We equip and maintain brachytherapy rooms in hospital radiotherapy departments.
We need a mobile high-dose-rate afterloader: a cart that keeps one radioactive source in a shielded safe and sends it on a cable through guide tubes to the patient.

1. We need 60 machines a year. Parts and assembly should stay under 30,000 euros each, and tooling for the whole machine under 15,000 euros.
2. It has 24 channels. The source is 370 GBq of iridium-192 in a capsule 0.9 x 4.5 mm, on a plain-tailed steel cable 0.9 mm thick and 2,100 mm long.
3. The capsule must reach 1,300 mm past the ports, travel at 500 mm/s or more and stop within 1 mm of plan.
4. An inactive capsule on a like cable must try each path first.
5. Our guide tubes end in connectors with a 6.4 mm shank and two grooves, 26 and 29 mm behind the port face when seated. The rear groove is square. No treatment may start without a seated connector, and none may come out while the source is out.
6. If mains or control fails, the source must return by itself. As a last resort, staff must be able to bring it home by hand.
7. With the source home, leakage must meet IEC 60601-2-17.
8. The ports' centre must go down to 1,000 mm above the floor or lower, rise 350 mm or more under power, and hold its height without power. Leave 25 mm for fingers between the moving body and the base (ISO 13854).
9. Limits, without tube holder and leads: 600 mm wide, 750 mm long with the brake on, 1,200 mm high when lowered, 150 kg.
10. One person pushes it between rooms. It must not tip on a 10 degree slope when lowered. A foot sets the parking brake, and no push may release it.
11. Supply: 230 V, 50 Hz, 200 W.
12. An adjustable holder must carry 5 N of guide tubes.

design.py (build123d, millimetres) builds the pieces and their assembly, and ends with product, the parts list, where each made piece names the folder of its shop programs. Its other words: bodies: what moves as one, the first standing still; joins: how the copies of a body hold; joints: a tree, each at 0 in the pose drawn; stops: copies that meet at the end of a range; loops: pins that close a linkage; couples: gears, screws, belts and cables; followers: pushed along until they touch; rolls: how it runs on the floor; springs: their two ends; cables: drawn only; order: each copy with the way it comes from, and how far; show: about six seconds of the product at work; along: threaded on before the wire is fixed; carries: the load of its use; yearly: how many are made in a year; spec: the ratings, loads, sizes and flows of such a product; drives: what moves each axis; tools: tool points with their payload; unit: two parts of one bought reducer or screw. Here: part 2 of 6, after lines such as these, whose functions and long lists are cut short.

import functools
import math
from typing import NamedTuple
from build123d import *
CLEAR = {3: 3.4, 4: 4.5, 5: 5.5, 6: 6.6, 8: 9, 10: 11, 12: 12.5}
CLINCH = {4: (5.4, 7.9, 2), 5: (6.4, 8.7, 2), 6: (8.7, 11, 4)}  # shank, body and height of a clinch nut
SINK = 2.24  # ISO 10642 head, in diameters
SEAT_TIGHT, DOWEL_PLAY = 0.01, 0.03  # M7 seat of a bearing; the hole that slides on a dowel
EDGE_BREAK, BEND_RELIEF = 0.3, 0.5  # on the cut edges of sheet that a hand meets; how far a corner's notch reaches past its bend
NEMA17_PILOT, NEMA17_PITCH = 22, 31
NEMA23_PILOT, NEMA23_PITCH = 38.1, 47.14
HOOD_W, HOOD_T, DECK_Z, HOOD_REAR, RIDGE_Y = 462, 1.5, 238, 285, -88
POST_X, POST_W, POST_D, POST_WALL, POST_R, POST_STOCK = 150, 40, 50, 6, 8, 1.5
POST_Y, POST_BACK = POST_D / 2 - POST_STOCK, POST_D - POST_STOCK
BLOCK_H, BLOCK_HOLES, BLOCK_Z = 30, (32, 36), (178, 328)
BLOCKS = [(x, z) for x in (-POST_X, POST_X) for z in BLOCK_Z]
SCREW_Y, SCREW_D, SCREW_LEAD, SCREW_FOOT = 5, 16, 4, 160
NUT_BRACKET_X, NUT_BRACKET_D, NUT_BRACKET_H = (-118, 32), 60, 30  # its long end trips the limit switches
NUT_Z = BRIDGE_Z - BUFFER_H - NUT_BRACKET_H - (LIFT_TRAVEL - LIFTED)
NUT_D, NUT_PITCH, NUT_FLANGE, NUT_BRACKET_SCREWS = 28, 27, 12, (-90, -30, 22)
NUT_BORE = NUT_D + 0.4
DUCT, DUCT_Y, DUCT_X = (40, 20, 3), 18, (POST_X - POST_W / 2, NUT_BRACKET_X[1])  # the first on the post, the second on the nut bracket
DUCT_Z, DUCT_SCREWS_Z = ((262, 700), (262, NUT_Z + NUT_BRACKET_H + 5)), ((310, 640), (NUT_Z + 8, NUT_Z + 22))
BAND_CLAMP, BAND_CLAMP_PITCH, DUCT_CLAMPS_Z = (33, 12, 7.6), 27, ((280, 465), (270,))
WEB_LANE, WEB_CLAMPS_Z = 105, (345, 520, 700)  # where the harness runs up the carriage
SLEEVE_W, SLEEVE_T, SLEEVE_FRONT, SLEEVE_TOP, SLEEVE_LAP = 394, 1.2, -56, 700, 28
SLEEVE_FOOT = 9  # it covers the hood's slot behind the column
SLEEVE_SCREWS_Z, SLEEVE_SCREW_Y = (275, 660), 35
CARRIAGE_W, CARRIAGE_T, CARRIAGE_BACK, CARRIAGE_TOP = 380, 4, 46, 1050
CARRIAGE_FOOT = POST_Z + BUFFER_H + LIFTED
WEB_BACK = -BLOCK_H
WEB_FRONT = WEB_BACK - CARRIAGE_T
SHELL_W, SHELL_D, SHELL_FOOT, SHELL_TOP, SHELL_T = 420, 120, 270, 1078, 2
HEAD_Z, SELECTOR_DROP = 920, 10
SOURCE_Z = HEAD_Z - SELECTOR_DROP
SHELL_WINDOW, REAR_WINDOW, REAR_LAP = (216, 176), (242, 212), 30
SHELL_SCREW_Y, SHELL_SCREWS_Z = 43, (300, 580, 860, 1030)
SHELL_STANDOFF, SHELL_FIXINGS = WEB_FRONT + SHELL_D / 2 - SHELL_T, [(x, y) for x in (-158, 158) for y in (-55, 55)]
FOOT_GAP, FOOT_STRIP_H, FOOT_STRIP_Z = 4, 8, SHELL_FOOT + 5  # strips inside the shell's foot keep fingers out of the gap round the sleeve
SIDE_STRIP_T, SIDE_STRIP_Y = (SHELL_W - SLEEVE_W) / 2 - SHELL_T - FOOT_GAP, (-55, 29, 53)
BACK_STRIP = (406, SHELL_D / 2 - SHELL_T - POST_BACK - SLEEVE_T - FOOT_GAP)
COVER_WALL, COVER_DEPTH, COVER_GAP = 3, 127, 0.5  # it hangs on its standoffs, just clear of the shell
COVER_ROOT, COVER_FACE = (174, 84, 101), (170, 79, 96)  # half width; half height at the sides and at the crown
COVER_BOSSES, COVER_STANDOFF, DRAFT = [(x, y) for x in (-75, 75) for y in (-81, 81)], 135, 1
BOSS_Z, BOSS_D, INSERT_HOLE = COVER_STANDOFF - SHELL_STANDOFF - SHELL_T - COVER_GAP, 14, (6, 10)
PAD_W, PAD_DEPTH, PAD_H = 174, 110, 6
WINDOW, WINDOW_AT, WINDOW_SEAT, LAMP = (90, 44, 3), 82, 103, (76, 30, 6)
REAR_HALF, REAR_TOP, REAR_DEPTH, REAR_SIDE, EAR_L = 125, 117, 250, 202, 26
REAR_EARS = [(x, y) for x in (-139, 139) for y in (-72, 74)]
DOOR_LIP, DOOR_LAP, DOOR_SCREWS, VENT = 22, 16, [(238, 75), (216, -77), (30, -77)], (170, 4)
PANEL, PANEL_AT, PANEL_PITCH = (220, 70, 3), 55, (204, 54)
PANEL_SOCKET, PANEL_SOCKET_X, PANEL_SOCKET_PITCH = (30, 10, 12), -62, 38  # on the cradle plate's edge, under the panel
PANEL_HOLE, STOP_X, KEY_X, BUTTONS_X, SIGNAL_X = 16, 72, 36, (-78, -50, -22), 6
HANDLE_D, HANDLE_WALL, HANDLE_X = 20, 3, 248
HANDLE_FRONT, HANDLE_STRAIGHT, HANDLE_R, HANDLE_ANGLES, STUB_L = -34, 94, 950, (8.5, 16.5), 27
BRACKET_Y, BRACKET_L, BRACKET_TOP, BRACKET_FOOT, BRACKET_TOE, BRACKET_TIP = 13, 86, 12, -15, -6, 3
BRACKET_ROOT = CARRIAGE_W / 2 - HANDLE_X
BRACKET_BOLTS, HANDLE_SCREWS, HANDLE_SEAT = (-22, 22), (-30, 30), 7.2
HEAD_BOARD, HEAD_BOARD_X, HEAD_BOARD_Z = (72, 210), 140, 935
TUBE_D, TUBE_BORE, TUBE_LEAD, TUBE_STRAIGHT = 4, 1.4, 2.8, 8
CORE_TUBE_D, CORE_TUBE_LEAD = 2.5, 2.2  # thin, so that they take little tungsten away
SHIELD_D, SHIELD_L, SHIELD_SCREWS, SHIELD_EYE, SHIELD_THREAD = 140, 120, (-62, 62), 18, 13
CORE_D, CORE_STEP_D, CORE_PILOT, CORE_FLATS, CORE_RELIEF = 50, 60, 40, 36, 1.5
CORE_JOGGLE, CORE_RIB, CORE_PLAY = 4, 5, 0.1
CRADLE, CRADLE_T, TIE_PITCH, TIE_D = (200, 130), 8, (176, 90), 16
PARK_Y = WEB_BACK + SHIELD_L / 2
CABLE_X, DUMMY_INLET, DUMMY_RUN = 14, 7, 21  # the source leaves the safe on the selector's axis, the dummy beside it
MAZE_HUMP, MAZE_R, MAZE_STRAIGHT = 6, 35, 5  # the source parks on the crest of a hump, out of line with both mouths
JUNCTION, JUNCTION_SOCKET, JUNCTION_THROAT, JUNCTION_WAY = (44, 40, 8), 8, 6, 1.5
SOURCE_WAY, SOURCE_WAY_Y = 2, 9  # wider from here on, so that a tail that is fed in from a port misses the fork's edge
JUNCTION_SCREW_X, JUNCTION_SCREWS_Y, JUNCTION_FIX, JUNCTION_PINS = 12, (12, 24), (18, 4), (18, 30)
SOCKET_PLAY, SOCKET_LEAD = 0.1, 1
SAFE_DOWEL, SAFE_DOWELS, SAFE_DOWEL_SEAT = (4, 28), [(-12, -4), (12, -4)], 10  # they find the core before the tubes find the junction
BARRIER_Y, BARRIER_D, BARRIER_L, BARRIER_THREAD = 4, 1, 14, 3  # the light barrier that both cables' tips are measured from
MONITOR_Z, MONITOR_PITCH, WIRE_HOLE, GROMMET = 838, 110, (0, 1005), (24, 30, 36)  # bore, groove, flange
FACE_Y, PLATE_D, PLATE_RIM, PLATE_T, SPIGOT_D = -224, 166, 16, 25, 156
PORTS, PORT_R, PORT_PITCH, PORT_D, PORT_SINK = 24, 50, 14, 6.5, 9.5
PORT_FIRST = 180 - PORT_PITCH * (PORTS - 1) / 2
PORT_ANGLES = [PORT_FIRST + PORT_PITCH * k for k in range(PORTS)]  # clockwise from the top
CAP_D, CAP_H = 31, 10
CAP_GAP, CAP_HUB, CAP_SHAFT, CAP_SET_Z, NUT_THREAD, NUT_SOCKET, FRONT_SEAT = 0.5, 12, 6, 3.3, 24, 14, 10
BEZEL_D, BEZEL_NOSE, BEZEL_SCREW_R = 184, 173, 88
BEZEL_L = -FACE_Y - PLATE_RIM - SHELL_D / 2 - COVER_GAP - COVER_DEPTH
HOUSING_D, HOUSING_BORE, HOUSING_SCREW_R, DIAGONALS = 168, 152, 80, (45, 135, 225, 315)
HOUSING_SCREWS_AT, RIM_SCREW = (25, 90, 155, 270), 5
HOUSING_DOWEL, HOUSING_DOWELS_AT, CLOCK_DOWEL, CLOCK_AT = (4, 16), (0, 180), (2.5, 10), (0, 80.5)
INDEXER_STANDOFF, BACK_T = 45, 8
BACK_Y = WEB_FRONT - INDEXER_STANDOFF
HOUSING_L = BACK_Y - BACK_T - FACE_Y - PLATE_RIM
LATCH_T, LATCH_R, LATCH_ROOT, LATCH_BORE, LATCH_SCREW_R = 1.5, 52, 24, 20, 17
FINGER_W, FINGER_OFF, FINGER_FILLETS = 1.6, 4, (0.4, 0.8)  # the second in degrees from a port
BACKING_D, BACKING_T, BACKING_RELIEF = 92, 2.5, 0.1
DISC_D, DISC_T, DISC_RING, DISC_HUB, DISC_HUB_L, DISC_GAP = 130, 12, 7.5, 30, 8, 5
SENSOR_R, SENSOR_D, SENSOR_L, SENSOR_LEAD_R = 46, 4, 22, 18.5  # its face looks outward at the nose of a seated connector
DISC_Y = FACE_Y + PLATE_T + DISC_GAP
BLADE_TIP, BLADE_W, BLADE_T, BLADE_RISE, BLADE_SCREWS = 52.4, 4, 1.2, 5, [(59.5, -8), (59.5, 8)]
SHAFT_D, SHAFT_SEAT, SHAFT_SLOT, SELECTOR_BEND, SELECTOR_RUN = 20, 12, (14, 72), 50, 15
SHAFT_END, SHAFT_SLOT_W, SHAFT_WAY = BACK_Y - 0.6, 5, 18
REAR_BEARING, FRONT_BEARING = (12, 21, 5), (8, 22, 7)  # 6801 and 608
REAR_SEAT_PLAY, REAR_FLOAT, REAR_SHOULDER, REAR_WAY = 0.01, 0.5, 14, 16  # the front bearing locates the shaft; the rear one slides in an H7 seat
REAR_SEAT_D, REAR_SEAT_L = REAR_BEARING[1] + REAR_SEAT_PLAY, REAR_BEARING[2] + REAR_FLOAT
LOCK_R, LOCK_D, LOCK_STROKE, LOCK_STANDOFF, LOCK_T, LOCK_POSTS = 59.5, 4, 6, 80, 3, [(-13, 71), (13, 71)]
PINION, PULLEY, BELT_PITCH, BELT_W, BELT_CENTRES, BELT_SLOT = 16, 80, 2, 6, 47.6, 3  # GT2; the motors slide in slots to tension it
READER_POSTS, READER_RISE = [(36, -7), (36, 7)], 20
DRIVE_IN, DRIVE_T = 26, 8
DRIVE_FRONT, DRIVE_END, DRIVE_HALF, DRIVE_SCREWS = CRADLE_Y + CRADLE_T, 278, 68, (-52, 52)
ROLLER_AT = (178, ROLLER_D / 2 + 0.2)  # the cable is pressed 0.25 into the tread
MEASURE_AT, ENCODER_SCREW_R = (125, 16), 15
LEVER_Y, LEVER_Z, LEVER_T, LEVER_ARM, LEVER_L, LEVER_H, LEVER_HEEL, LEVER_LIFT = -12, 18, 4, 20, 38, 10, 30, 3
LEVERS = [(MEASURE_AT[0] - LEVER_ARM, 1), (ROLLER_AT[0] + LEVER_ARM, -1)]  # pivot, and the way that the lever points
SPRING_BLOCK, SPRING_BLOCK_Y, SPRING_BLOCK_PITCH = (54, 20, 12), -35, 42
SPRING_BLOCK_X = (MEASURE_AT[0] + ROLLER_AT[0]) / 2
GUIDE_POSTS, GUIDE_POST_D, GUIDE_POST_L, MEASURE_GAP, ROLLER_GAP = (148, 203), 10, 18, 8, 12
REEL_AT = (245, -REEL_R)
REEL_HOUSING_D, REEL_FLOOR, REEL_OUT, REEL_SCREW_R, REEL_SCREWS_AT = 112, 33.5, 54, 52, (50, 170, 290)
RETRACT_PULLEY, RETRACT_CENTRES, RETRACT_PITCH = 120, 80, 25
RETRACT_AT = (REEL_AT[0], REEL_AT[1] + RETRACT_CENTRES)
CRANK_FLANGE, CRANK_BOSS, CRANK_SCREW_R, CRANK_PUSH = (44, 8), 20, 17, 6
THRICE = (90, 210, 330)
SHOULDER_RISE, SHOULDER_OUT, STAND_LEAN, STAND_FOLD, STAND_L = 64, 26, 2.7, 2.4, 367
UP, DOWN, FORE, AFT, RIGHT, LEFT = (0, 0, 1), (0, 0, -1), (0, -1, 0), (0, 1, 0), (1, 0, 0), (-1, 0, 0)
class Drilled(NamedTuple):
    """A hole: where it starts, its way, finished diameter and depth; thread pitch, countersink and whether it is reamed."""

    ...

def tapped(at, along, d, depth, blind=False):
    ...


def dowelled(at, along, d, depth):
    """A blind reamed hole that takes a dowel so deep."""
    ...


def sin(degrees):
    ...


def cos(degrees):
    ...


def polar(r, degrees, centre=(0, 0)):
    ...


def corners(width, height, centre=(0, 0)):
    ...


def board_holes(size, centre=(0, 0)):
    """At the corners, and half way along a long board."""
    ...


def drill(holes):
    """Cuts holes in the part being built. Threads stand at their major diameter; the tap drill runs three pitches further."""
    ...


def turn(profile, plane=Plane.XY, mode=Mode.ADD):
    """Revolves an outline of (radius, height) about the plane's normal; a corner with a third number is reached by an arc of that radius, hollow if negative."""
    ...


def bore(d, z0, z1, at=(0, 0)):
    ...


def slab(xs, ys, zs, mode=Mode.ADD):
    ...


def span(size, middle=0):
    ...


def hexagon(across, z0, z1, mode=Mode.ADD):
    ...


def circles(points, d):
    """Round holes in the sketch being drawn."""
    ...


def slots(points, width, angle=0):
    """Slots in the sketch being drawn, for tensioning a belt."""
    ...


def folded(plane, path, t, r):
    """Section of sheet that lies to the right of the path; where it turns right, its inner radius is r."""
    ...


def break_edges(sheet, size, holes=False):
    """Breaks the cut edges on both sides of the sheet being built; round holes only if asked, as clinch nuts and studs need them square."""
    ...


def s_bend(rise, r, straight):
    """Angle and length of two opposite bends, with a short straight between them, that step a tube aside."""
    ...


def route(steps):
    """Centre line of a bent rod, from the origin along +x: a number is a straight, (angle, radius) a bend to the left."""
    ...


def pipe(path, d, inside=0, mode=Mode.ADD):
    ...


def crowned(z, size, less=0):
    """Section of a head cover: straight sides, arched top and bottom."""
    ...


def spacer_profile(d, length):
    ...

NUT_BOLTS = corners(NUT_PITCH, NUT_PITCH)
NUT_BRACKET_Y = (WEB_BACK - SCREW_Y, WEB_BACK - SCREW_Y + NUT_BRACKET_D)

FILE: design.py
NUT_BRACKET_HOLES = [
    *[tapped((x, y, 0), UP, 5, 12, blind=True) for x, y in NUT_BOLTS],
    *[tapped((x, NUT_BRACKET_Y[0], NUT_BRACKET_H / 2), AFT, 6, 14, blind=True) for x in NUT_BRACKET_SCREWS],
    *[tapped((NUT_BRACKET_X[1], DUCT_Y - SCREW_Y, z - NUT_Z), LEFT, 4, 9, blind=True) for z in DUCT_SCREWS_Z[1]],
]


def make_nut_bracket():
    with BuildPart() as bracket:
        slab(NUT_BRACKET_X, NUT_BRACKET_Y, (0, NUT_BRACKET_H))
        bore(NUT_BORE, 0, NUT_BRACKET_H)
        drill(NUT_BRACKET_HOLES)
    return bracket.part


DUCT_HOLES = [
    [*[Drilled((0, DUCT[2], z), FORE, CLEAR[4], DUCT[2], sink=SINK * 4) for z in screws],
     *[tapped((x, DUCT[2], z), FORE, 3, DUCT[2]) for z in clamps for x in span(BAND_CLAMP_PITCH)]]
    for screws, clamps in zip(DUCT_SCREWS_Z, DUCT_CLAMPS_Z)
]


def harness_duct(k):
    """A channel with its back on y = 0."""
    width, depth, wall = DUCT
    with BuildPart() as duct:
        slab(span(width), (0, depth), DUCT_Z[k])
        slab(span(width - 2 * wall), (wall, depth), DUCT_Z[k], Mode.SUBTRACT)
        drill(DUCT_HOLES[k])
    return duct.part


def make_post_duct():
    return harness_duct(0)


def make_carriage_duct():
    return harness_duct(1)


TIES = corners(*TIE_PITCH)
HEAD_BOARD_HOLES = [at for side in (1, -1) for at in board_holes(HEAD_BOARD, (side * HEAD_BOARD_X, HEAD_BOARD_Z))]
CARRIAGE_HOLES = [
    *[tapped((x, WEB_BACK, z), FORE, 3, CARRIAGE_T) for x, z in HEAD_BOARD_HOLES],
    *[tapped((x, WEB_BACK, MONITOR_Z), FORE, 4, CARRIAGE_T) for x in span(MONITOR_PITCH)],
    *[tapped((x, WEB_BACK, HEAD_Z + z), FORE, 4, CARRIAGE_T) for x, z in SHELL_FIXINGS],
    *[tapped((x, WEB_BACK, z), FORE, 3, CARRIAGE_T) for z in WEB_CLAMPS_Z for x in span(BAND_CLAMP_PITCH, WEB_LANE)],
]


def make_carriage():
    half = CARRIAGE_W / 2
    with BuildPart() as carriage:
        path = [(half, CARRIAGE_BACK), (half, WEB_FRONT), (-half, WEB_FRONT), (-half, CARRIAGE_BACK)]
        extrude(folded(Plane.XY.offset(CARRIAGE_FOOT), path, CARRIAGE_T, CARRIAGE_T), CARRIAGE_TOP - CARRIAGE_FOOT, dir=UP)
        with BuildSketch(Plane.XZ.offset(-WEB_BACK)) as openings:
            with Locations((-35, 610)):
                RectangleRounded(140, 340, 25)
            with Locations((0, sum(BLOCK_Z) / 2)):
                RectangleRounded(200, 130, 25)
            for points, d in (
                ([at for block in BLOCKS for at in corners(*BLOCK_HOLES, block)], CLEAR[5] + 0.3),
                ([(x, NUT_Z + NUT_BRACKET_H / 2) for x in NUT_BRACKET_SCREWS], CLEAR[6] + 0.4),
                ([(x, SOURCE_Z + z) for x, z in TIES], CLEAR[8]),
                ([(x, HEAD_Z + z) for x, z in COVER_BOSSES], CLEAR[5] + 0.5),
                ([(0, SOURCE_Z)], CORE_PILOT + 0.3),
                ([WIRE_HOLE], GROMMET[1]),
            ):
                with Locations(*points):
                    Circle(d / 2)
        extrude(amount=CARRIAGE_T, mode=Mode.SUBTRACT)
        drill([Drilled((-half, BRACKET_Y + y, HEAD_Z), RIGHT, CLEAR[8], CARRIAGE_W) for y in BRACKET_BOLTS])
        drill(CARRIAGE_HOLES)
    return carriage.part


def make_sleeve_front(edge_break=EDGE_BREAK):
    half = SLEEVE_W / 2
    with BuildPart() as sleeve:
        path = [(half, POST_BACK), (half, SLEEVE_FRONT), (-half, SLEEVE_FRONT), (-half, POST_BACK)]
        extrude(folded(Plane.XY, path, SLEEVE_T, SLEEVE_T), SLEEVE_TOP - DECK_Z, dir=UP)
        drill([Drilled((-half, SLEEVE_SCREW_Y, z - DECK_Z), RIGHT, CLEAR[4], SLEEVE_W) for z in SLEEVE_SCREWS_Z])
        break_edges(sleeve, edge_break)
    return sleeve.part


def make_sleeve_back(edge_break=EDGE_BREAK):
    half, back = SLEEVE_W / 2 - SLEEVE_T, POST_BACK + SLEEVE_T
    with BuildPart() as sleeve:
        path = [(-half, back - SLEEVE_LAP), (-half, back), (half, back), (half, back - SLEEVE_LAP)]
        extrude(folded(Plane.XY, path, SLEEVE_T, SLEEVE_T), SLEEVE_TOP - DECK_Z, dir=UP)
        slab(span(2 * half), span(2 * SLEEVE_LAP, back), (0, 3 * SLEEVE_T), Mode.SUBTRACT)
        extrude(folded(Plane.YZ, [(POST_BACK + SLEEVE_FOOT, 0), (POST_BACK, 0), (POST_BACK, SLEEVE_FOOT)], SLEEVE_T, SLEEVE_T), half - 3 * SLEEVE_T, both=True)
        drill([Drilled((-half, SLEEVE_SCREW_Y, z - DECK_Z), RIGHT, CLINCH[4][0], 2 * half) for z in SLEEVE_SCREWS_Z])
        drill([Drilled((x, back, z - DECK_Z), FORE, CLEAR[5] + 0.5, SLEEVE_T) for x in (-POST_X, POST_X) for z in SLEEVE_SCREWS_Z])
        break_edges(sleeve, edge_break)
    return sleeve.part


# ================================================================ covers and handles
BRACKET_SLOT = (BRACKET_FOOT - 1, BRACKET_TOP + 1)


def make_front_shell(edge_break=EDGE_BREAK):
    """Its origin lies at the height of the head's axis."""
    half, deep, foot, top, bend = SHELL_W / 2, SHELL_D / 2, SHELL_FOOT - HEAD_Z, SHELL_TOP - HEAD_Z, 2 * SHELL_T + BEND_RELIEF
    with BuildPart() as shell:
        extrude(folded(Plane.XY.offset(foot), [(half, deep), (half, -deep), (-half, -deep), (-half, deep)], SHELL_T, SHELL_T), top - bend - foot, dir=UP)
        extrude(folded(Plane.YZ, [(-deep, top - 20), (-deep, top), (deep, top)], SHELL_T, SHELL_T), half - bend, both=True)
        slab(span(SHELL_W - 2 * SHELL_T - 0.4), (bend - deep, deep), (top - SHELL_T, top))
        for side in (-1, 1):
            slab((side * half, side * (half - SHELL_T)), (bend - deep, deep), (top - bend, top))
        with BuildSketch(Plane.XZ.offset(deep)):
            RectangleRounded(*SHELL_WINDOW, 25)
            with Locations(*SHELL_FIXINGS):
                Circle(CLEAR[4] / 2 + 0.25)
        extrude(amount=-SHELL_T, mode=Mode.SUBTRACT)
        slab(span(SHELL_W), (BRACKET_Y - BRACKET_L / 2 - 1, deep), BRACKET_SLOT, Mode.SUBTRACT)
        drill([Drilled((-half, SHELL_SCREW_Y, z - HEAD_Z), RIGHT, CLEAR[4] + 0.3, SHELL_W) for z in SHELL_SCREWS_Z])
        break_edges(shell, edge_break)
    return shell.part


def make_rear_cover(edge_break=EDGE_BREAK):
    half, deep, foot, top = SHELL_W / 2 - SHELL_T, SHELL_D / 2, SHELL_FOOT - HEAD_Z, SHELL_TOP - HEAD_Z - SHELL_T - 0.5
    with BuildPart() as cover:
        path = [(-half, deep - REAR_LAP), (-half, deep), (half, deep), (half, deep - REAR_LAP)]
        extrude(folded(Plane.XY.offset(foot), path, SHELL_T, SHELL_T), top - foot, dir=UP)
        for side in (-1, 1):  # the handle brackets pass through the flanges
            slab((side * half, side * (half - 3 * SHELL_T)), (0, deep), BRACKET_SLOT, Mode.SUBTRACT)
        with BuildSketch(Plane.XZ.offset(-deep)):
            with Locations((0, -SELECTOR_DROP)):
                RectangleRounded(*REAR_WINDOW, 15)
                with Locations(*REAR_EARS):
                    Circle(CLINCH[5][0] / 2)
        extrude(amount=SHELL_T, mode=Mode.SUBTRACT)
        drill([Drilled((-half, SHELL_SCREW_Y, z - HEAD_Z), RIGHT, CLINCH[4][0], 2 * half) for z in SHELL_SCREWS_Z])
        break_edges(cover, edge_break)
    return cover.part


def make_side_strip():
    """Glued to the shell's side, on x = 0; its rear end leaves a slot for the rear cover's flange."""
    front, step, rear = SIDE_STRIP_Y
    with BuildPart() as strip:
        slab((-SIDE_STRIP_T, 0), (front, rear), span(FOOT_STRIP_H))
        slab((-SHELL_T - 0.5, 0), (step, rear), span(FOOT_STRIP_H), Mode.SUBTRACT)
    return strip.part


def make_back_strip():
    """Glued to the rear cover, on y = 0."""
    with BuildPart() as strip:
        slab(span(BACK_STRIP[0]), (-BACK_STRIP[1], 0), span(FOOT_STRIP_H))
    return strip.part


def cover_form(less=0):
    """The head cover's outside or, less its wall, its hollow; z runs forward from the shell, y up."""
    with BuildPart() as pad:
        loft([crowned(0, COVER_ROOT, less - PAD_H), crowned(COVER_DEPTH - less, COVER_FACE, less - PAD_H)])
        with BuildSketch(Plane.XZ):
            Trapezoid(PAD_W - 2.05 * less, PAD_DEPTH - less, 90 - DRAFT, align=(Align.CENTER, Align.MIN))
        extrude(amount=-2 * COVER_ROOT[2], mode=Mode.INTERSECT)
        fillet(pad.edges().filter_by(lambda edge: edge.center().Z > 1 and edge.center().Y > COVER_FACE[1]), 1.5 if less else 2)
    with BuildPart() as form:
        loft([crowned(0, COVER_ROOT, less), crowned(COVER_DEPTH - less, COVER_FACE, less)])
        fillet(form.edges().filter_by(lambda edge: edge.center().Z > 1), 1.5 if less else 2)
        add(pad.part)
        if less:  # the sheet bends round the foot of the pad
            fillet(form.edges(Select.NEW).filter_by(lambda edge: edge.center().Z > 1), less + 1)
    return form.part


WINDOW_PLANE = Plane((0, WINDOW_SEAT, WINDOW_AT), RIGHT, AFT)
WINDOW_RECESS, LAMP_OPENING, COVER_OPENING = (WINDOW[0] + 0.6, WINDOW[1] + 0.6), (LAMP[0] + 2, LAMP[1] + 2), HOUSING_D + 1
COVER_HOLES = [Drilled((*polar(BEZEL_SCREW_R, angle), COVER_DEPTH), DOWN, CLEAR[3], COVER_WALL) for angle in DIAGONALS]


def make_head_cover():
    with BuildPart() as cover:
        add(cover_form())
        add(cover_form(COVER_WALL), mode=Mode.SUBTRACT)
        for size, depth in ((WINDOW_RECESS, COVER_WALL), (LAMP_OPENING, -2 * COVER_WALL)):  # a level seat for the window, and the lamp's way through
            with BuildSketch(WINDOW_PLANE):
                RectangleRounded(*size, 2)
            extrude(amount=depth, mode=Mode.SUBTRACT)
        bore(COVER_OPENING, COVER_DEPTH - COVER_WALL, COVER_DEPTH)
        drill(COVER_HOLES)
    return cover.part


COVER_BLOCK_PROFILE = spacer_profile(BOSS_D, COVER_DEPTH - COVER_WALL - BOSS_Z)
COVER_BLOCK_HOLE = Drilled((0, 0, 0), UP, *INSERT_HOLE, blind=True)


def make_cover_block():
    """Glued into the head cover; it takes an M5 insert"""
    with BuildPart() as block:
        turn(COVER_BLOCK_PROFILE)
        drill([COVER_BLOCK_HOLE])
    return block.part


def make_lamp_window():
    with BuildPart() as window:
        with BuildSketch():
            RectangleRounded(*WINDOW[:2], 2)
        extrude(amount=WINDOW[2])
    return window.part


PANEL_SCREWS = corners(*PANEL_PITCH)


def make_rear_housing(edge_break=EDGE_BREAK):
    """Top and sides over the cable drives; its origin lies on the rear cover, at the source's height"""
    t, half, top, foot, bend = SHELL_T, REAR_HALF, REAR_TOP, REAR_TOP - REAR_SIDE, 2 * SHELL_T + BEND_RELIEF
    with BuildPart() as housing:
        extrude(folded(Plane.XZ.offset(-bend), [(-half, foot), (-half, top), (half, top), (half, foot)], t, t), REAR_DEPTH - bend, dir=AFT)
        slab(span(2 * (half - bend)), (0.5, bend), (top - t, top))
        for path in ([(half + EAR_L, 0), (half - t, 0), (half - t, EAR_L)], [(t - half, EAR_L), (t - half, 0), (-half - EAR_L, 0)]):
            extrude(folded(Plane.XY.offset(foot), path, t, t), REAR_SIDE - 4 * t, dir=UP)
        with BuildSketch(Plane((0, PANEL_AT, top))):
            RectangleRounded(PANEL[0] - 30, PANEL[1] - 14, 4)
            with Locations(*PANEL_SCREWS):
                Circle(CLINCH[4][0] / 2)
        extrude(amount=-t, mode=Mode.SUBTRACT)
        drill([Drilled((half, REEL_AT[0] - SHELL_D / 2, REEL_AT[1]), LEFT, CRANK_FLANGE[0] + 5, t)])
        drill([Drilled((-half, y, z), RIGHT, CLEAR[4] + 0.5, 2 * half) for y, z in DOOR_SCREWS])
        drill([Drilled((x, t, z), FORE, CLEAR[5] + 1, t) for x, z in REAR_EARS])
        break_edges(housing, edge_break)
    return housing.part


def make_service_door(edge_break=EDGE_BREAK):
    """Back and floor of the rear housing. It comes off for a change of source, and carries no lead"""
    t, half, foot, top = SHELL_T, REAR_HALF - SHELL_T, -REAR_TOP, REAR_TOP - SHELL_T - 2.5
    rim = REAR_TOP - REAR_SIDE + DOOR_LAP
    with BuildPart() as door:
        extrude(folded(Plane.YZ, [(REAR_DEPTH, top), (REAR_DEPTH, foot), (2 * t + 1, foot)], t, t), half - 2 * t - BEND_RELIEF, both=True)
        back = [(-half, REAR_DEPTH - DOOR_LIP), (-half, REAR_DEPTH), (half, REAR_DEPTH), (half, REAR_DEPTH - DOOR_LIP)]
        extrude(folded(Plane.XY.offset(top), back, t, t), top - rim - 2, dir=DOWN)
        floor = [(half, rim), (half, foot), (-half, foot), (-half, rim)]
        extrude(folded(Plane.XZ.offset(-2 * t - 1), floor, t, t), REAR_DEPTH - 6 * t, dir=AFT)
        for plane, count in ((Plane((0, REAR_DEPTH, 40), RIGHT, FORE), 6), (Plane((0, REAR_DEPTH / 2, foot)), 4)):
            with BuildSketch(plane):
                with GridLocations(0, 16, 1, count):
                    SlotOverall(*VENT)
            extrude(amount=t, mode=Mode.SUBTRACT)
        drill([Drilled((-half, y, z), RIGHT, CLINCH[4][0], 2 * half) for y, z in DOOR_SCREWS])
        break_edges(door, edge_break)
    return door.part


CONTROLS_X = (*BUTTONS_X, SIGNAL_X, KEY_X, STOP_X)


def make_control_panel():
    with BuildPart() as panel:
        with BuildSketch():
            RectangleRounded(*PANEL[:2], 4)
            circles([(x, 0) for x in CONTROLS_X], PANEL_HOLE + 0.3)
            circles(PANEL_SCREWS, CLEAR[4] + 0.5)
        extrude(amount=PANEL[2])
    return panel.part


HANDLE_START, HANDLE_END = (
    Pos(x + HANDLE_R * sin(angle), HANDLE_R * (1 - cos(angle))) * Rot(0, 0, angle) for x, angle in ((0, -HANDLE_ANGLES[0]), (HANDLE_STRAIGHT, HANDLE_ANGLES[1]))
)
HANDLE_SPARE = 15  # cut off by the mitres
HANDLE_ROUTE = [HANDLE_SPARE, (HANDLE_ANGLES[0], HANDLE_R), HANDLE_STRAIGHT, (HANDLE_ANGLES[1], HANDLE_R), HANDLE_SPARE]
HANDLE_HOLES_X = [BRACKET_Y + y - HANDLE_FRONT for y in HANDLE_SCREWS]
HANDLE_COUNTERBORES = [Drilled((x, -HANDLE_D / 2, 0), AFT, 10, HANDLE_D / 2 + HANDLE_SEAT) for x in HANDLE_HOLES_X]


def make_handle_rail():
    """Its straight middle runs from the origin along +x; both ends bow toward +y."""
    with BuildPart() as rail:
        pipe(HANDLE_START * Pos(-HANDLE_SPARE, 0) * route(HANDLE_ROUTE), HANDLE_D, HANDLE_D - 2 * HANDLE_WALL)
        for mitre in (HANDLE_START * Rot(0, 0, 135), HANDLE_END * Rot(0, 0, 45)):
            with Locations(mitre):
                slab((0, 40), span(60), span(30), Mode.SUBTRACT)
        drill(HANDLE_COUNTERBORES)
        drill([Drilled((x, 0, 0), AFT, CLEAR[5], HANDLE_D) for x in HANDLE_HOLES_X])
    return rail.part


def make_handle_stub():
    with BuildPart() as stub:
        with BuildSketch(Plane.XZ.offset(-STUB_L)):
            Circle(HANDLE_D / 2)
            Circle(HANDLE_D / 2 - HANDLE_WALL, mode=Mode.SUBTRACT)
        extrude(amount=STUB_L + HANDLE_D)
        split(bisect_by=Plane((0, 0, 0), z_dir=(-1, 1, 0)))
    return stub.part


BRACKET_KNEE = SHELL_W / 2 - HANDLE_X
BRACKET_TOE_X = -math.sqrt((HANDLE_D / 2) ** 2 - BRACKET_TOE**2)
HANDLE_BRACKET_HOLES = [
    *[tapped((BRACKET_ROOT, y, 0), RIGHT, 8, 18, blind=True) for y in BRACKET_BOLTS],
    *[tapped((-HANDLE_D / 2, y, 0), LEFT, 5, 12, blind=True) for y in HANDLE_SCREWS],
]


def make_handle_bracket():
    """Its origin lies on the rail's axis."""
    with BuildPart() as bracket:
        with BuildSketch(Plane.XZ):
            Polygon((BRACKET_ROOT, BRACKET_FOOT), (BRACKET_KNEE, BRACKET_FOOT), (BRACKET_TOE_X, BRACKET_TOE), (-BRACKET_TIP, BRACKET_TOE),
                    (-BRACKET_TIP, BRACKET_TOP), (BRACKET_ROOT, BRACKET_TOP), align=None)
            Circle(HANDLE_D / 2, mode=Mode.SUBTRACT)
        extrude(amount=BRACKET_L / 2, both=True)
        drill(HANDLE_BRACKET_HOLES)
    return bracket.part


# ================================================================ safe: x runs back from its centre, y toward the dummy's side
TUBE_FRONT, TUBE_REAR = BACK_Y + JUNCTION[1] - JUNCTION_SOCKET - PARK_Y, MEASURE_AT[0] - MEASURE_GAP - PARK_Y
(RISE_ANGLE, RISE_L), (FALL_ANGLE, FALL_L), (DUMMY_ANGLE, DUMMY_L) = (
    s_bend(step, MAZE_R, MAZE_STRAIGHT) for step in (MAZE_HUMP, MAZE_HUMP + CABLE_X, CABLE_X - DUMMY_INLET)
)
SOURCE_ROUTE = [-RISE_L - TUBE_FRONT, (RISE_ANGLE, MAZE_R), MAZE_STRAIGHT, (-RISE_ANGLE - FALL_ANGLE, MAZE_R), MAZE_STRAIGHT, (FALL_ANGLE, MAZE_R), TUBE_REAR - FALL_L]
DUMMY_ROUTE = [DUMMY_RUN, (DUMMY_ANGLE, MAZE_R), MAZE_STRAIGHT, (-DUMMY_ANGLE, MAZE_R), TUBE_REAR - TUBE_FRONT - DUMMY_RUN - DUMMY_L]
TUBE_STARTS = [Pos(TUBE_FRONT, y) for y in (0, DUMMY_INLET)]
TUBE_PATHS = [start * route(steps) for start, steps in zip(TUBE_STARTS, (SOURCE_ROUTE, DUMMY_ROUTE))]
CORE_FRONT, CORE_SHOULDER, CORE_REAR = -SHIELD_L / 2 - CARRIAGE_T, SHIELD_L / 2 - 0.2, SHIELD_L / 2 + CRADLE_T
CORE_PROFILE = [(0, CORE_FRONT), (CORE_PILOT / 2 - 0.8, CORE_FRONT), (CORE_PILOT / 2, CORE_FRONT + 0.8), (CORE_PILOT / 2, -SHIELD_L / 2),
                (CORE_D / 2 - 0.8, -SHIELD_L / 2), (CORE_D / 2, 0.8 - SHIELD_L / 2), (CORE_D / 2, 0.2), (CORE_STEP_D / 2, 0.2),
                (CORE_STEP_D / 2, CORE_SHOULDER), (CORE_PILOT / 2, CORE_SHOULDER), (CORE_PILOT / 2, CORE_REAR - 0.8),
                (CORE_PILOT / 2 - 0.8, CORE_REAR), (0, CORE_REAR)]


def core_half(side):
    """The lower or the upper half of the stepped tungsten core. Both curved channels lie in grooves of the lower half,
    which ribs of the upper half fill: no straight seam leads out from the source."""
    with BuildPart() as core:
        slab((CORE_FRONT, CORE_REAR), span(CORE_STEP_D + 2), (CORE_JOGGLE, side * CORE_STEP_D))
        for path in TUBE_PATHS:
            with BuildSketch(Plane(path @ 0, AFT, RIGHT)) as band:
                Rectangle(CORE_RIB - side * CORE_PLAY, CORE_JOGGLE + 1, align=(Align.CENTER, Align.MIN))
            sweep(band.sketch, path, mode=Mode.ADD if side > 0 else Mode.SUBTRACT)
        turn(CORE_PROFILE, Plane.YZ, Mode.INTERSECT)
        for way in (-1, 1):  # flats that key it in the cradle plate
            slab((CORE_SHOULDER - CORE_RELIEF, CORE_REAR), (way * CORE_FLATS / 2, way * CORE_PILOT), span(CORE_PILOT), Mode.SUBTRACT)
        for path in TUBE_PATHS:
            pipe(path, CORE_TUBE_D, mode=Mode.SUBTRACT)
        drill([Drilled((CORE_FRONT, y, z), RIGHT, SAFE_DOWEL[0] + 0.1, 14, sink=SAFE_DOWEL[0] + 1.6) for y, z in SAFE_DOWELS if side < 0])
    return core.part


def make_safe_core():
    return core_half(-1)


def make_safe_core_lid():
    return core_half(1)


def mouths(length, rise=0, lead=TUBE_LEAD):
    """Lead-in cones at both ends of a tube that the cable is pushed through."""
    return [Drilled(at, way, TUBE_BORE + 0.1, 1, sink=lead) for at, way in (((0, 0, 0), RIGHT), ((length, rise, 0), LEFT))]


SOURCE_TUBE_HOLES, DUMMY_TUBE_HOLES = (mouths(TUBE_REAR - TUBE_FRONT, rise, CORE_TUBE_LEAD) for rise in (-CABLE_X, CABLE_X - DUMMY_INLET))


def make_source_tube():
    with BuildPart() as tube:
        pipe(route(SOURCE_ROUTE), CORE_TUBE_D, TUBE_BORE)
        drill(SOURCE_TUBE_HOLES)
    return tube.part


def make_dummy_tube():
    with BuildPart() as tube:
        pipe(route(DUMMY_ROUTE), CORE_TUBE_D, TUBE_BORE)
        drill(DUMMY_TUBE_HOLES)
    return tube.part


TIE_PROFILE = spacer_profile(TIE_D, SHIELD_L)
TIE_HOLES = [tapped((0, 0, SHIELD_L), DOWN, 8, 16, blind=True), tapped((0, 0, 0), UP, 8, 16, blind=True)]


def make_cradle_tie():
    with BuildPart() as tie:
        turn(TIE_PROFILE)
        drill(TIE_HOLES)
    return tie.part


DRIVE_FIXINGS = [(side * (DRIVE_IN + DRIVE_T / 2), y) for side in (1, -1) for y in DRIVE_SCREWS]
CRADLE_HOLES = [
    *[Drilled((x, y, CRADLE_T), DOWN, CLEAR[4], CRADLE_T, sink=SINK * 4) for x, y in DRIVE_FIXINGS],
    *[tapped((x, CRADLE[1] / 2, CRADLE_T / 2), FORE, 3, 8, blind=True) for x in span(PANEL_SOCKET_PITCH, PANEL_SOCKET_X)],
]


def make_cradle_plate():
    with BuildPart() as plate:
        with BuildSketch():
            RectangleRounded(*CRADLE, 12)
            Circle(SHIELD_D / 2 + 3)
            with BuildSketch(mode=Mode.SUBTRACT):
                Circle(CORE_PILOT / 2 + 0.15)
                Rectangle(CORE_FLATS + 0.3, 2 * CORE_PILOT, mode=Mode.INTERSECT)
            circles([*TIES, *[(0, y) for y in SHIELD_SCREWS]], CLEAR[8])
        extrude(amount=CRADLE_T)
        drill(CRADLE_HOLES)
    return plate.part


JUNCTION_HOLES = [
    *[tapped((JUNCTION_SCREW_X, y, 0), DOWN, 3, JUNCTION[2]) for y in JUNCTION_SCREWS_Y],
    *[Drilled((-JUNCTION_SCREW_X, y, 0), DOWN, CLEAR[3], JUNCTION[2]) for y in JUNCTION_SCREWS_Y],
    *[Drilled((side * JUNCTION_PINS[0], JUNCTION_PINS[1], 0), DOWN, d, JUNCTION[2], reamed=True) for side, d in ((1, 3), (-1, 3 + DOWEL_PLAY))],
    Drilled((0, BARRIER_Y, 0), DOWN, BARRIER_D, 3),
]
JUNCTION_SIDE_HOLES = [
    tapped((JUNCTION_FIX[0], 0, -JUNCTION_FIX[1]), AFT, 3, 9, blind=True),
    tapped((0, BARRIER_Y, -JUNCTION[2]), UP, 3, BARRIER_THREAD + 1, blind=True),
]
JUNCTION_DOWEL_HOLES = [dowelled((x, JUNCTION[1], z), FORE, SAFE_DOWEL[0], SAFE_DOWEL_SEAT) for x, z in SAFE_DOWELS]
SOCKET_R = CORE_TUBE_D / 2 + SOCKET_PLAY
JUNCTION_FORK = JUNCTION[1] - JUNCTION_SOCKET


def junction(dummy_x, dowel_holes=()):
    """The source's way runs straight through, so that a new cable's tail finds its own drive; the dummy's joins it from the side."""
    with BuildPart() as half:
        slab(span(JUNCTION[0]), (0, JUNCTION[1]), (-JUNCTION[2], 0))
        with BuildSketch():
            for a, b, width in (((0, -2), (0, SOURCE_WAY_Y), JUNCTION_WAY), ((0, SOURCE_WAY_Y), (0, JUNCTION_FORK), SOURCE_WAY),
                                ((0, JUNCTION_THROAT), (dummy_x, JUNCTION_FORK), JUNCTION_WAY)):
                SlotCenterPoint(tuple((Vector(a) + Vector(b)) / 2)[:2], b, width)
        extrude(amount=-JUNCTION_WAY / 2, mode=Mode.SUBTRACT)
        with BuildSketch():
            with Locations((0, JUNCTION[1]), (dummy_x, JUNCTION[1])):
                RectangleRounded(2 * SOCKET_R, 2 * JUNCTION_SOCKET + 1, 0.8)
        extrude(amount=-SOCKET_R, mode=Mode.SUBTRACT)
        for x in (0, dummy_x):  # lead-in for the tubes
            turn([(0, -SOCKET_R - SOCKET_LEAD), (SOCKET_R + SOCKET_LEAD, 0), (0, 0)], Plane((x, JUNCTION[1], 0)), Mode.SUBTRACT)
        drill([*JUNCTION_HOLES, *JUNCTION_SIDE_HOLES, *dowel_holes])
    return half.part


def make_junction_half():
    return junction(-DUMMY_INLET, JUNCTION_DOWEL_HOLES)


def make_junction_lid():
    return junction(DUMMY_INLET)


# ================================================================ indexer: z runs forward, y up, from the selector's axis
CENTRE = (0, SELECTOR_DROP)  # of the housing
MOTOR_AT = (-BELT_CENTRES, 0)
MOTOR_SCREWS = corners(NEMA17_PITCH, NEMA17_PITCH, MOTOR_AT)
BACK_WINDOW, BACK_EARS = ((40, 45), 16), (200, 114)  # for the leads

BACK_PLATE_HOLES = [
    Drilled((0, 0, BACK_T), DOWN, REAR_WAY, BACK_T, sink=REAR_BEARING[1] + 1),  # its countersink stays as the bearing seat's lead-in
    *[Drilled((x, y, BACK_T), DOWN, CLEAR[8], BACK_T) for x, y in TIES],
    *[Drilled((*polar(HOUSING_SCREW_R, a, CENTRE), BACK_T), DOWN, CLEAR[4], BACK_T) for a in HOUSING_SCREWS_AT],
    *[Drilled((*BACK_WINDOW[0], z), way, BACK_WINDOW[1], BACK_T / 2, sink=BACK_WINDOW[1] + 2) for z, way in ((BACK_T, DOWN), (0, UP))],
    *[Drilled((s * JUNCTION_FIX[0], -s * JUNCTION_FIX[1], BACK_T), DOWN, CLEAR[3], BACK_T, sink=SINK * 3) for s in (1, -1)],
    *[tapped((x, y, BACK_T), DOWN, 3, BACK_T) for x, y in READER_POSTS],
    *[Drilled((x, y, BACK_T), DOWN, CLEAR[4] + 0.5, BACK_T) for x, y in LOCK_POSTS],  # the lock is set from behind, with a gauge wire through a port
]
BACK_DOWEL_HOLES = [Drilled((*polar(HOUSING_SCREW_R, a, CENTRE), BACK_T), DOWN, HOUSING_DOWEL[0], BACK_T, reamed=True) for a in HOUSING_DOWELS_AT]


def make_back_plate():
    with BuildPart() as plate:
        with BuildSketch() as outline:
            RectangleRounded(*BACK_EARS, 12)
            with Locations(CENTRE):
                Circle(HOUSING_D / 2)
            fillet(outline.vertices().filter_by(lambda corner: abs(math.dist((corner.X, corner.Y), CENTRE) - HOUSING_D / 2) < 0.01 and abs(corner.Y) > 50), 10)
            slots([MOTOR_AT], NEMA17_PILOT + 0.4)
            slots(MOTOR_SCREWS, CLEAR[3])
        extrude(amount=BACK_T)
        bore(REAR_SEAT_D, BACK_T - REAR_SEAT_L, BACK_T)
        drill([*BACK_PLATE_HOLES, *BACK_DOWEL_HOLES])
    return plate.part


HOUSING_PROFILE = [(HOUSING_BORE / 2, 0), (HOUSING_D / 2, 0), (HOUSING_D / 2, HOUSING_L - 1), (HOUSING_D / 2 - 1, HOUSING_L), (SPIGOT_D / 2 + 0.5, HOUSING_L),
                   (SPIGOT_D / 2, HOUSING_L - 0.5), (SPIGOT_D / 2, HOUSING_L - 30), (HOUSING_BORE / 2, HOUSING_L - 32)]
HOUSING_HOLES = [
    *[tapped((*polar(HOUSING_SCREW_R, a), 0), UP, 4, 10, blind=True) for a in HOUSING_SCREWS_AT],
    *[dowelled((*polar(HOUSING_SCREW_R, a), 0), UP, HOUSING_DOWEL[0] + DOWEL_PLAY, HOUSING_DOWEL[1] - BACK_T) for a in HOUSING_DOWELS_AT],
    dowelled((*CLOCK_AT, HOUSING_L), DOWN, CLOCK_DOWEL[0], CLOCK_DOWEL[1] - 3),
    *[Drilled((*polar(HOUSING_D / 2, a), HOUSING_L - RIM_SCREW), (*polar(-1, a), 0), CLEAR[3], 7, sink=SINK * 3 + 0.4) for a in DIAGONALS],
]


def make_indexer_housing():
    with BuildPart() as housing:
        turn(HOUSING_PROFILE)
        drill(HOUSING_HOLES)
    return housing.part


AXIS = (0, -SELECTOR_DROP)  # of the selector, in the port plate
PORT_PLATE_PROFILE = [(0, -PLATE_T), (SPIGOT_D / 2 - 0.8, -PLATE_T), (SPIGOT_D / 2 - 0.05, 0.75 - PLATE_T), (SPIGOT_D / 2 - 0.05, -PLATE_RIM),
                      (PLATE_D / 2, -PLATE_RIM), (PLATE_D / 2, -9), (PLATE_D / 2 - 1.5, -7.5), (PLATE_D / 2 - 2.5, -7.5), (PLATE_D / 2 - 2.5, -3.5),
                      (PLATE_D / 2 - 6, 0), (0, 0)]
LATCH_SCREWS = [polar(LATCH_SCREW_R, a) for a in DIAGONALS]
PORT_HOLES = [Drilled((*polar(PORT_R, 90 - a, AXIS), 0), DOWN, PORT_D, PLATE_T, sink=PORT_SINK, reamed=True) for a in PORT_ANGLES]
STAND_HOLE = tapped((0, SHOULDER_RISE, 0), DOWN, 8, 11, blind=True)
NUT_HOLE = Drilled((*AXIS, 0), DOWN, NUT_THREAD, FRONT_SEAT - 2, pitch=1)
LATCH_HOLES = [tapped((x, y + AXIS[1], -PLATE_T), UP, 3, 7, blind=True) for x, y in LATCH_SCREWS]
RIM_HOLES = [tapped((*polar(SPIGOT_D / 2, a), -PLATE_RIM - RIM_SCREW), (*polar(-1, a), 0), 3, 8, blind=True) for a in DIAGONALS]
CLOCK_HOLE = dowelled((*CLOCK_AT, -PLATE_RIM), UP, CLOCK_DOWEL[0] + DOWEL_PLAY, 3)


def make_port_plate():
    with BuildPart() as plate:
        turn(PORT_PLATE_PROFILE)
        bore(NUT_THREAD - 1, -FRONT_SEAT, 0, AXIS)
        bore(FRONT_BEARING[1], -FRONT_SEAT - FRONT_BEARING[2], 0, AXIS)
        bore(SHAFT_WAY, -PLATE_T, 0, AXIS)
        drill([*PORT_HOLES, STAND_HOLE, NUT_HOLE, *LATCH_HOLES, *RIM_HOLES, CLOCK_HOLE])
    return plate.part


BEARING_NUT_THREAD = (-0.2, -7.7)
BEARING_NUT_PROFILE = [(NUT_SOCKET / 2, 1 - FRONT_SEAT), (9, 1 - FRONT_SEAT), (9, -FRONT_SEAT), (10.8, -FRONT_SEAT), (10.8, BEARING_NUT_THREAD[1]),
                       (NUT_THREAD / 2, BEARING_NUT_THREAD[1] + 1.2), (NUT_THREAD / 2, BEARING_NUT_THREAD[0] - 0.6), (NUT_THREAD / 2 - 0.6, BEARING_NUT_THREAD[0]),
                       (NUT_SOCKET / 2, BEARING_NUT_THREAD[0])]


def make_bearing_nut():
    with BuildPart() as part:
        turn(BEARING_NUT_PROFILE)
        hexagon(NUT_SOCKET + 0.1, -FRONT_SEAT, 0, Mode.SUBTRACT)
    return part.part


CAP_BORE, CAP_FLOOR = FRONT_BEARING[0] + 0.05, CAP_SHAFT + 1
CAP_PROFILE = [(0, CAP_FLOOR), (CAP_BORE / 2, CAP_FLOOR), (CAP_BORE / 2, 0.4 - FRONT_SEAT), (CAP_BORE / 2 + 0.4, -FRONT_SEAT), (CAP_HUB / 2, -FRONT_SEAT),
               (CAP_HUB / 2, CAP_GAP), (CAP_D / 2, CAP_GAP), (CAP_D / 2, CAP_H - 4), (CAP_D / 2 - 4, CAP_H, 4), (0, CAP_H)]
CAP_HOLES = [tapped((0, -CAP_D / 2, CAP_SET_Z), AFT, 3, CAP_D / 2 - 3)]


def make_centre_cap():
    """It is the selector's knob: with the source home the lock is off, and a hand turns the blade out of the connector."""
    with BuildPart() as cap:
        turn(CAP_PROFILE)
        drill(CAP_HOLES)
    return cap.part


def make_latch_disc():
    """Two fingers at each port spring apart into the first groove of a guide tube's connector, whose 45 degree flanks let it in and out at about 25 N.
    Gauge pins in three ports centre it while its screws are tightened"""
    with BuildPart() as disc:
        with BuildSketch() as outline:
            Circle(LATCH_ROOT)
            for off in (-FINGER_OFF, FINGER_OFF):
                with PolarLocations(0, PORTS, 90 + PORT_FIRST + off, PORT_PITCH * PORTS):
                    Rectangle(LATCH_R, FINGER_W, align=(Align.MIN, Align.CENTER))
            for radius, side in zip(FINGER_FILLETS, (1, -1)):  # the larger on the side that a connector stretches
                flank = FINGER_OFF + side * math.degrees(math.asin(FINGER_W / 2 / LATCH_ROOT))
                roots = [polar(LATCH_ROOT, 90 + port + off) for port in PORT_ANGLES for off in (-flank, flank)]
                fillet(outline.vertices().filter_by(lambda corner: any(math.dist((corner.X, corner.Y), at) < 0.01 for at in roots)), radius)
            circles([(0, 0)], LATCH_BORE)
            circles(LATCH_SCREWS, CLEAR[3])
        extrude(amount=LATCH_T)
    return disc.part


BACKING_HOLES = [Drilled((x, y, 0), UP, CLEAR[3], BACKING_T, sink=SINK * 3) for x, y in LATCH_SCREWS]


def make_latch_backing():
    """It takes a connector's push off the fingers, and its relief leaves them free to spread"""
    low = BACKING_T - BACKING_RELIEF
    with BuildPart() as backing:
        turn([(LATCH_BORE / 2, 0), (BACKING_D / 2, 0), (BACKING_D / 2, low), (LATCH_ROOT - 1, low), (LATCH_ROOT - 1, BACKING_T), (LATCH_BORE / 2, BACKING_T)])
        drill(BACKING_HOLES)
    return backing.part


BEZEL_PROFILE = [(HOUSING_D / 2 + 0.9, 0), (BEZEL_D / 2, 0), (BEZEL_D / 2, 9), (BEZEL_NOSE / 2, BEZEL_L), (HOUSING_D / 2 + 0.4, BEZEL_L), (HOUSING_D / 2 + 0.4, 0.5)]
BEZEL_HOLES = [tapped((*polar(BEZEL_SCREW_R, a), 0), UP, 3, 6.5, blind=True) for a in DIAGONALS]


def make_bezel():
    with BuildPart() as bezel:
        turn(BEZEL_PROFILE)
        drill(BEZEL_HOLES)
    return bezel.part


SHAFT_DISC = SHAFT_END - DISC_Y - DISC_T - DISC_HUB_L  # shoulders, from the shaft's rear end
SHAFT_REAR, SHAFT_BEARING = SHAFT_END - BACK_Y + BACK_T, SHAFT_END - FACE_Y - FRONT_SEAT - 7
SHAFT_L = SHAFT_END - FACE_Y + CAP_SHAFT
SHAFT_PROFILE = [(0, 0), (5.5, 0), (6, 0.5), (6, SHAFT_REAR), (REAR_SHOULDER / 2, SHAFT_REAR), (REAR_SHOULDER / 2, BACK_T + 0.5),
                 (SHAFT_D / 2 - 0.5, BACK_T + 0.5), (SHAFT_D / 2, BACK_T + 1), (SHAFT_D / 2, SHAFT_DISC),
                 (SHAFT_SEAT / 2 - 0.02, SHAFT_DISC), (SHAFT_SEAT / 2 - 0.02, SHAFT_BEARING - 0.5), (SHAFT_SEAT / 2 - 0.52, SHAFT_BEARING), (4, SHAFT_BEARING),
                 (4, SHAFT_L - 0.5), (3.5, SHAFT_L), (0, SHAFT_L)]
SHAFT_HOLE, SHAFT_FLAT = Drilled((0, 0, 0), UP, TUBE_D + 0.05, SHAFT_SLOT[0] + 3, blind=True), FRONT_BEARING[0] / 2 - 0.5


def make_selector_shaft():
    with BuildPart() as shaft:
        turn(SHAFT_PROFILE)
        with BuildSketch(Plane.YZ.offset(-TUBE_D / 2 - 0.3)):  # the selector tube leaves the axis through this slot
            with Locations((0, sum(SHAFT_SLOT) / 2)):
                SlotOverall(SHAFT_SLOT[1] - SHAFT_SLOT[0], SHAFT_SLOT_W, rotation=90)
        extrude(amount=SHAFT_D, mode=Mode.SUBTRACT)
        slab(span(SHAFT_D), (-SHAFT_FLAT, -SHAFT_D), (SHAFT_L - CAP_SHAFT, SHAFT_L), Mode.SUBTRACT)  # for the cap's set screw
        drill([SHAFT_HOLE])
    return shaft.part


SELECTOR_ANGLE, SELECTOR_L = s_bend(PORT_R, SELECTOR_BEND, TUBE_STRAIGHT)
SELECTOR_TUBE_L = SHAFT_END - DISC_Y - DISC_T + DISC_RING
SELECTOR_ROUTE = [SELECTOR_RUN, (SELECTOR_ANGLE, SELECTOR_BEND), TUBE_STRAIGHT, (-SELECTOR_ANGLE, SELECTOR_BEND), SELECTOR_TUBE_L - SELECTOR_RUN - SELECTOR_L]
SELECTOR_TUBE_HOLES = mouths(SELECTOR_TUBE_L, PORT_R)


def make_selector_tube():
    with BuildPart() as tube:
        pipe(route(SELECTOR_ROUTE), TUBE_D, TUBE_BORE)
        drill(SELECTOR_TUBE_HOLES)
    return tube.part


DISC_PROFILE = [(SHAFT_SEAT / 2 + 0.5, -DISC_HUB_L), (DISC_HUB / 2 - 0.5, -DISC_HUB_L), (DISC_HUB / 2, 0.5 - DISC_HUB_L), (DISC_HUB / 2, 0), (DISC_D / 2 - 0.5, 0),
                (DISC_D / 2, 0.5), (DISC_D / 2, DISC_RING - 0.5), (DISC_D / 2 - 0.5, DISC_RING), (SENSOR_R, DISC_RING), (SENSOR_R, DISC_T), (SHAFT_SEAT / 2, DISC_T),
                (SHAFT_SEAT / 2, 0.5 - DISC_HUB_L)]
DISC_HOLES = [
    *[Drilled((*polar(LOCK_R, a), 0), UP, LOCK_D + 0.05, DISC_RING, sink=LOCK_D + 2.5, reamed=True) for a in PORT_ANGLES],
    Drilled((PORT_R, 0, 0), UP, TUBE_D + 0.05, DISC_RING, sink=TUBE_D + 1.2, reamed=True),
    *[tapped((x, y, 0), UP, 3, DISC_RING) for x, y in BLADE_SCREWS],
    Drilled((SENSOR_LEAD_R, 0, DISC_T), DOWN, 5, DISC_T),
    tapped((-DISC_HUB / 2, 0, -DISC_HUB_L / 2), RIGHT, 4, DISC_HUB / 2 - 3),
]


def make_selector_disc():
    with BuildPart() as disc:
        turn(DISC_PROFILE)
        with BuildSketch(Plane.YZ.offset(SENSOR_LEAD_R)):  # the connector sensor lies in this channel
            with Locations((0, DISC_T)):
                SlotCenterToCenter(SENSOR_D, SENSOR_D, rotation=90)
        extrude(amount=SENSOR_R - SENSOR_LEAD_R, mode=Mode.SUBTRACT)
        drill(DISC_HOLES)
    return disc.part


def make_lock_blade():
    """It turns with the disc into the second, square groove of the chosen connector, which then can't be pulled out.
    At rest the selector stands between two ports, and all connectors are free"""
    x, y = BLADE_SCREWS[1]
    half = [(BLADE_TIP, BLADE_W / 2), (x - 4, y + 2), (x - 3, y + 5), (x + 4.5, y + 5)]
    with BuildPart() as blade:
        with BuildSketch() as outline:
            Polygon(*[(u, -v) for u, v in half], *half[::-1], align=None)
            fillet(outline.vertices(), 1)
            circles(BLADE_SCREWS, CLEAR[3])
        extrude(amount=BLADE_T)
    return blade.part


LOCK_CARRIER_HOLES = [Drilled((0, LOCK_R, LOCK_T), DOWN, 10, LOCK_T, pitch=1), *[tapped((x, y, LOCK_T), DOWN, 4, LOCK_T) for x, y in LOCK_POSTS]]


def make_lock_carrier():
    with BuildPart() as carrier:
        with BuildSketch() as outline:
            (left, top), (right, _) = LOCK_POSTS
            Polygon((-7, LOCK_R - 9), (7, LOCK_R - 9), (right + 7, top - 2), (right + 5, top + 6), (left - 5, top + 6), (left - 7, top - 2), align=None)
            fillet(outline.vertices(), 3)
        extrude(amount=LOCK_T)
        drill(LOCK_CARRIER_HOLES)
    return carrier.part


LOCK_PIN_PROFILE = [(0, -8), (1.6, -8), (LOCK_D / 2, -7.3), (LOCK_D / 2, 4), (1, 6.5), (0, 6.5)]


def make_lock_pin():
    with BuildPart() as pin:
        turn(LOCK_PIN_PROFILE)
    return pin.part


# ================================================================ cable drive
ENCODER_SCREWS = [polar(ENCODER_SCREW_R, a, MEASURE_AT) for a in THRICE]
STEPPER_SCREWS = corners(NEMA23_PITCH, NEMA23_PITCH, ROLLER_AT)
RETRACT_SCREWS = [(x, RETRACT_AT[1]) for x in span(RETRACT_PITCH, RETRACT_AT[0])]
SPRING_BLOCK_SCREWS = [(x, SPRING_BLOCK_Y) for x in span(SPRING_BLOCK_PITCH, SPRING_BLOCK_X)]
REEL_SCREWS = [polar(REEL_SCREW_R, a, REEL_AT) for a in REEL_SCREWS_AT]
DRIVE_BORES = [(ROLLER_AT, NEMA23_PILOT + 0.1), (MEASURE_AT, 20.1)]
RETRACT_SLOT = 13.2
DRIVE_PLATE_HOLES = [
    *[tapped((x, y, DRIVE_T), DOWN, 4, DRIVE_T) for x, y in (*STEPPER_SCREWS, *SPRING_BLOCK_SCREWS, *REEL_SCREWS, *[(x, LEVER_Y) for x, _ in LEVERS])],
    *[Drilled((x, y, DRIVE_T), DOWN, CLEAR[3], DRIVE_T) for x, y in ENCODER_SCREWS],
    *[Drilled((x, 0, DRIVE_T), DOWN, CLEAR[3], DRIVE_T, sink=SINK * 3) for x in GUIDE_POSTS],
]
DRIVE_EDGE_HOLES = [tapped((DRIVE_FRONT, y, DRIVE_T / 2), RIGHT, 4, 10, blind=True) for y in DRIVE_SCREWS]
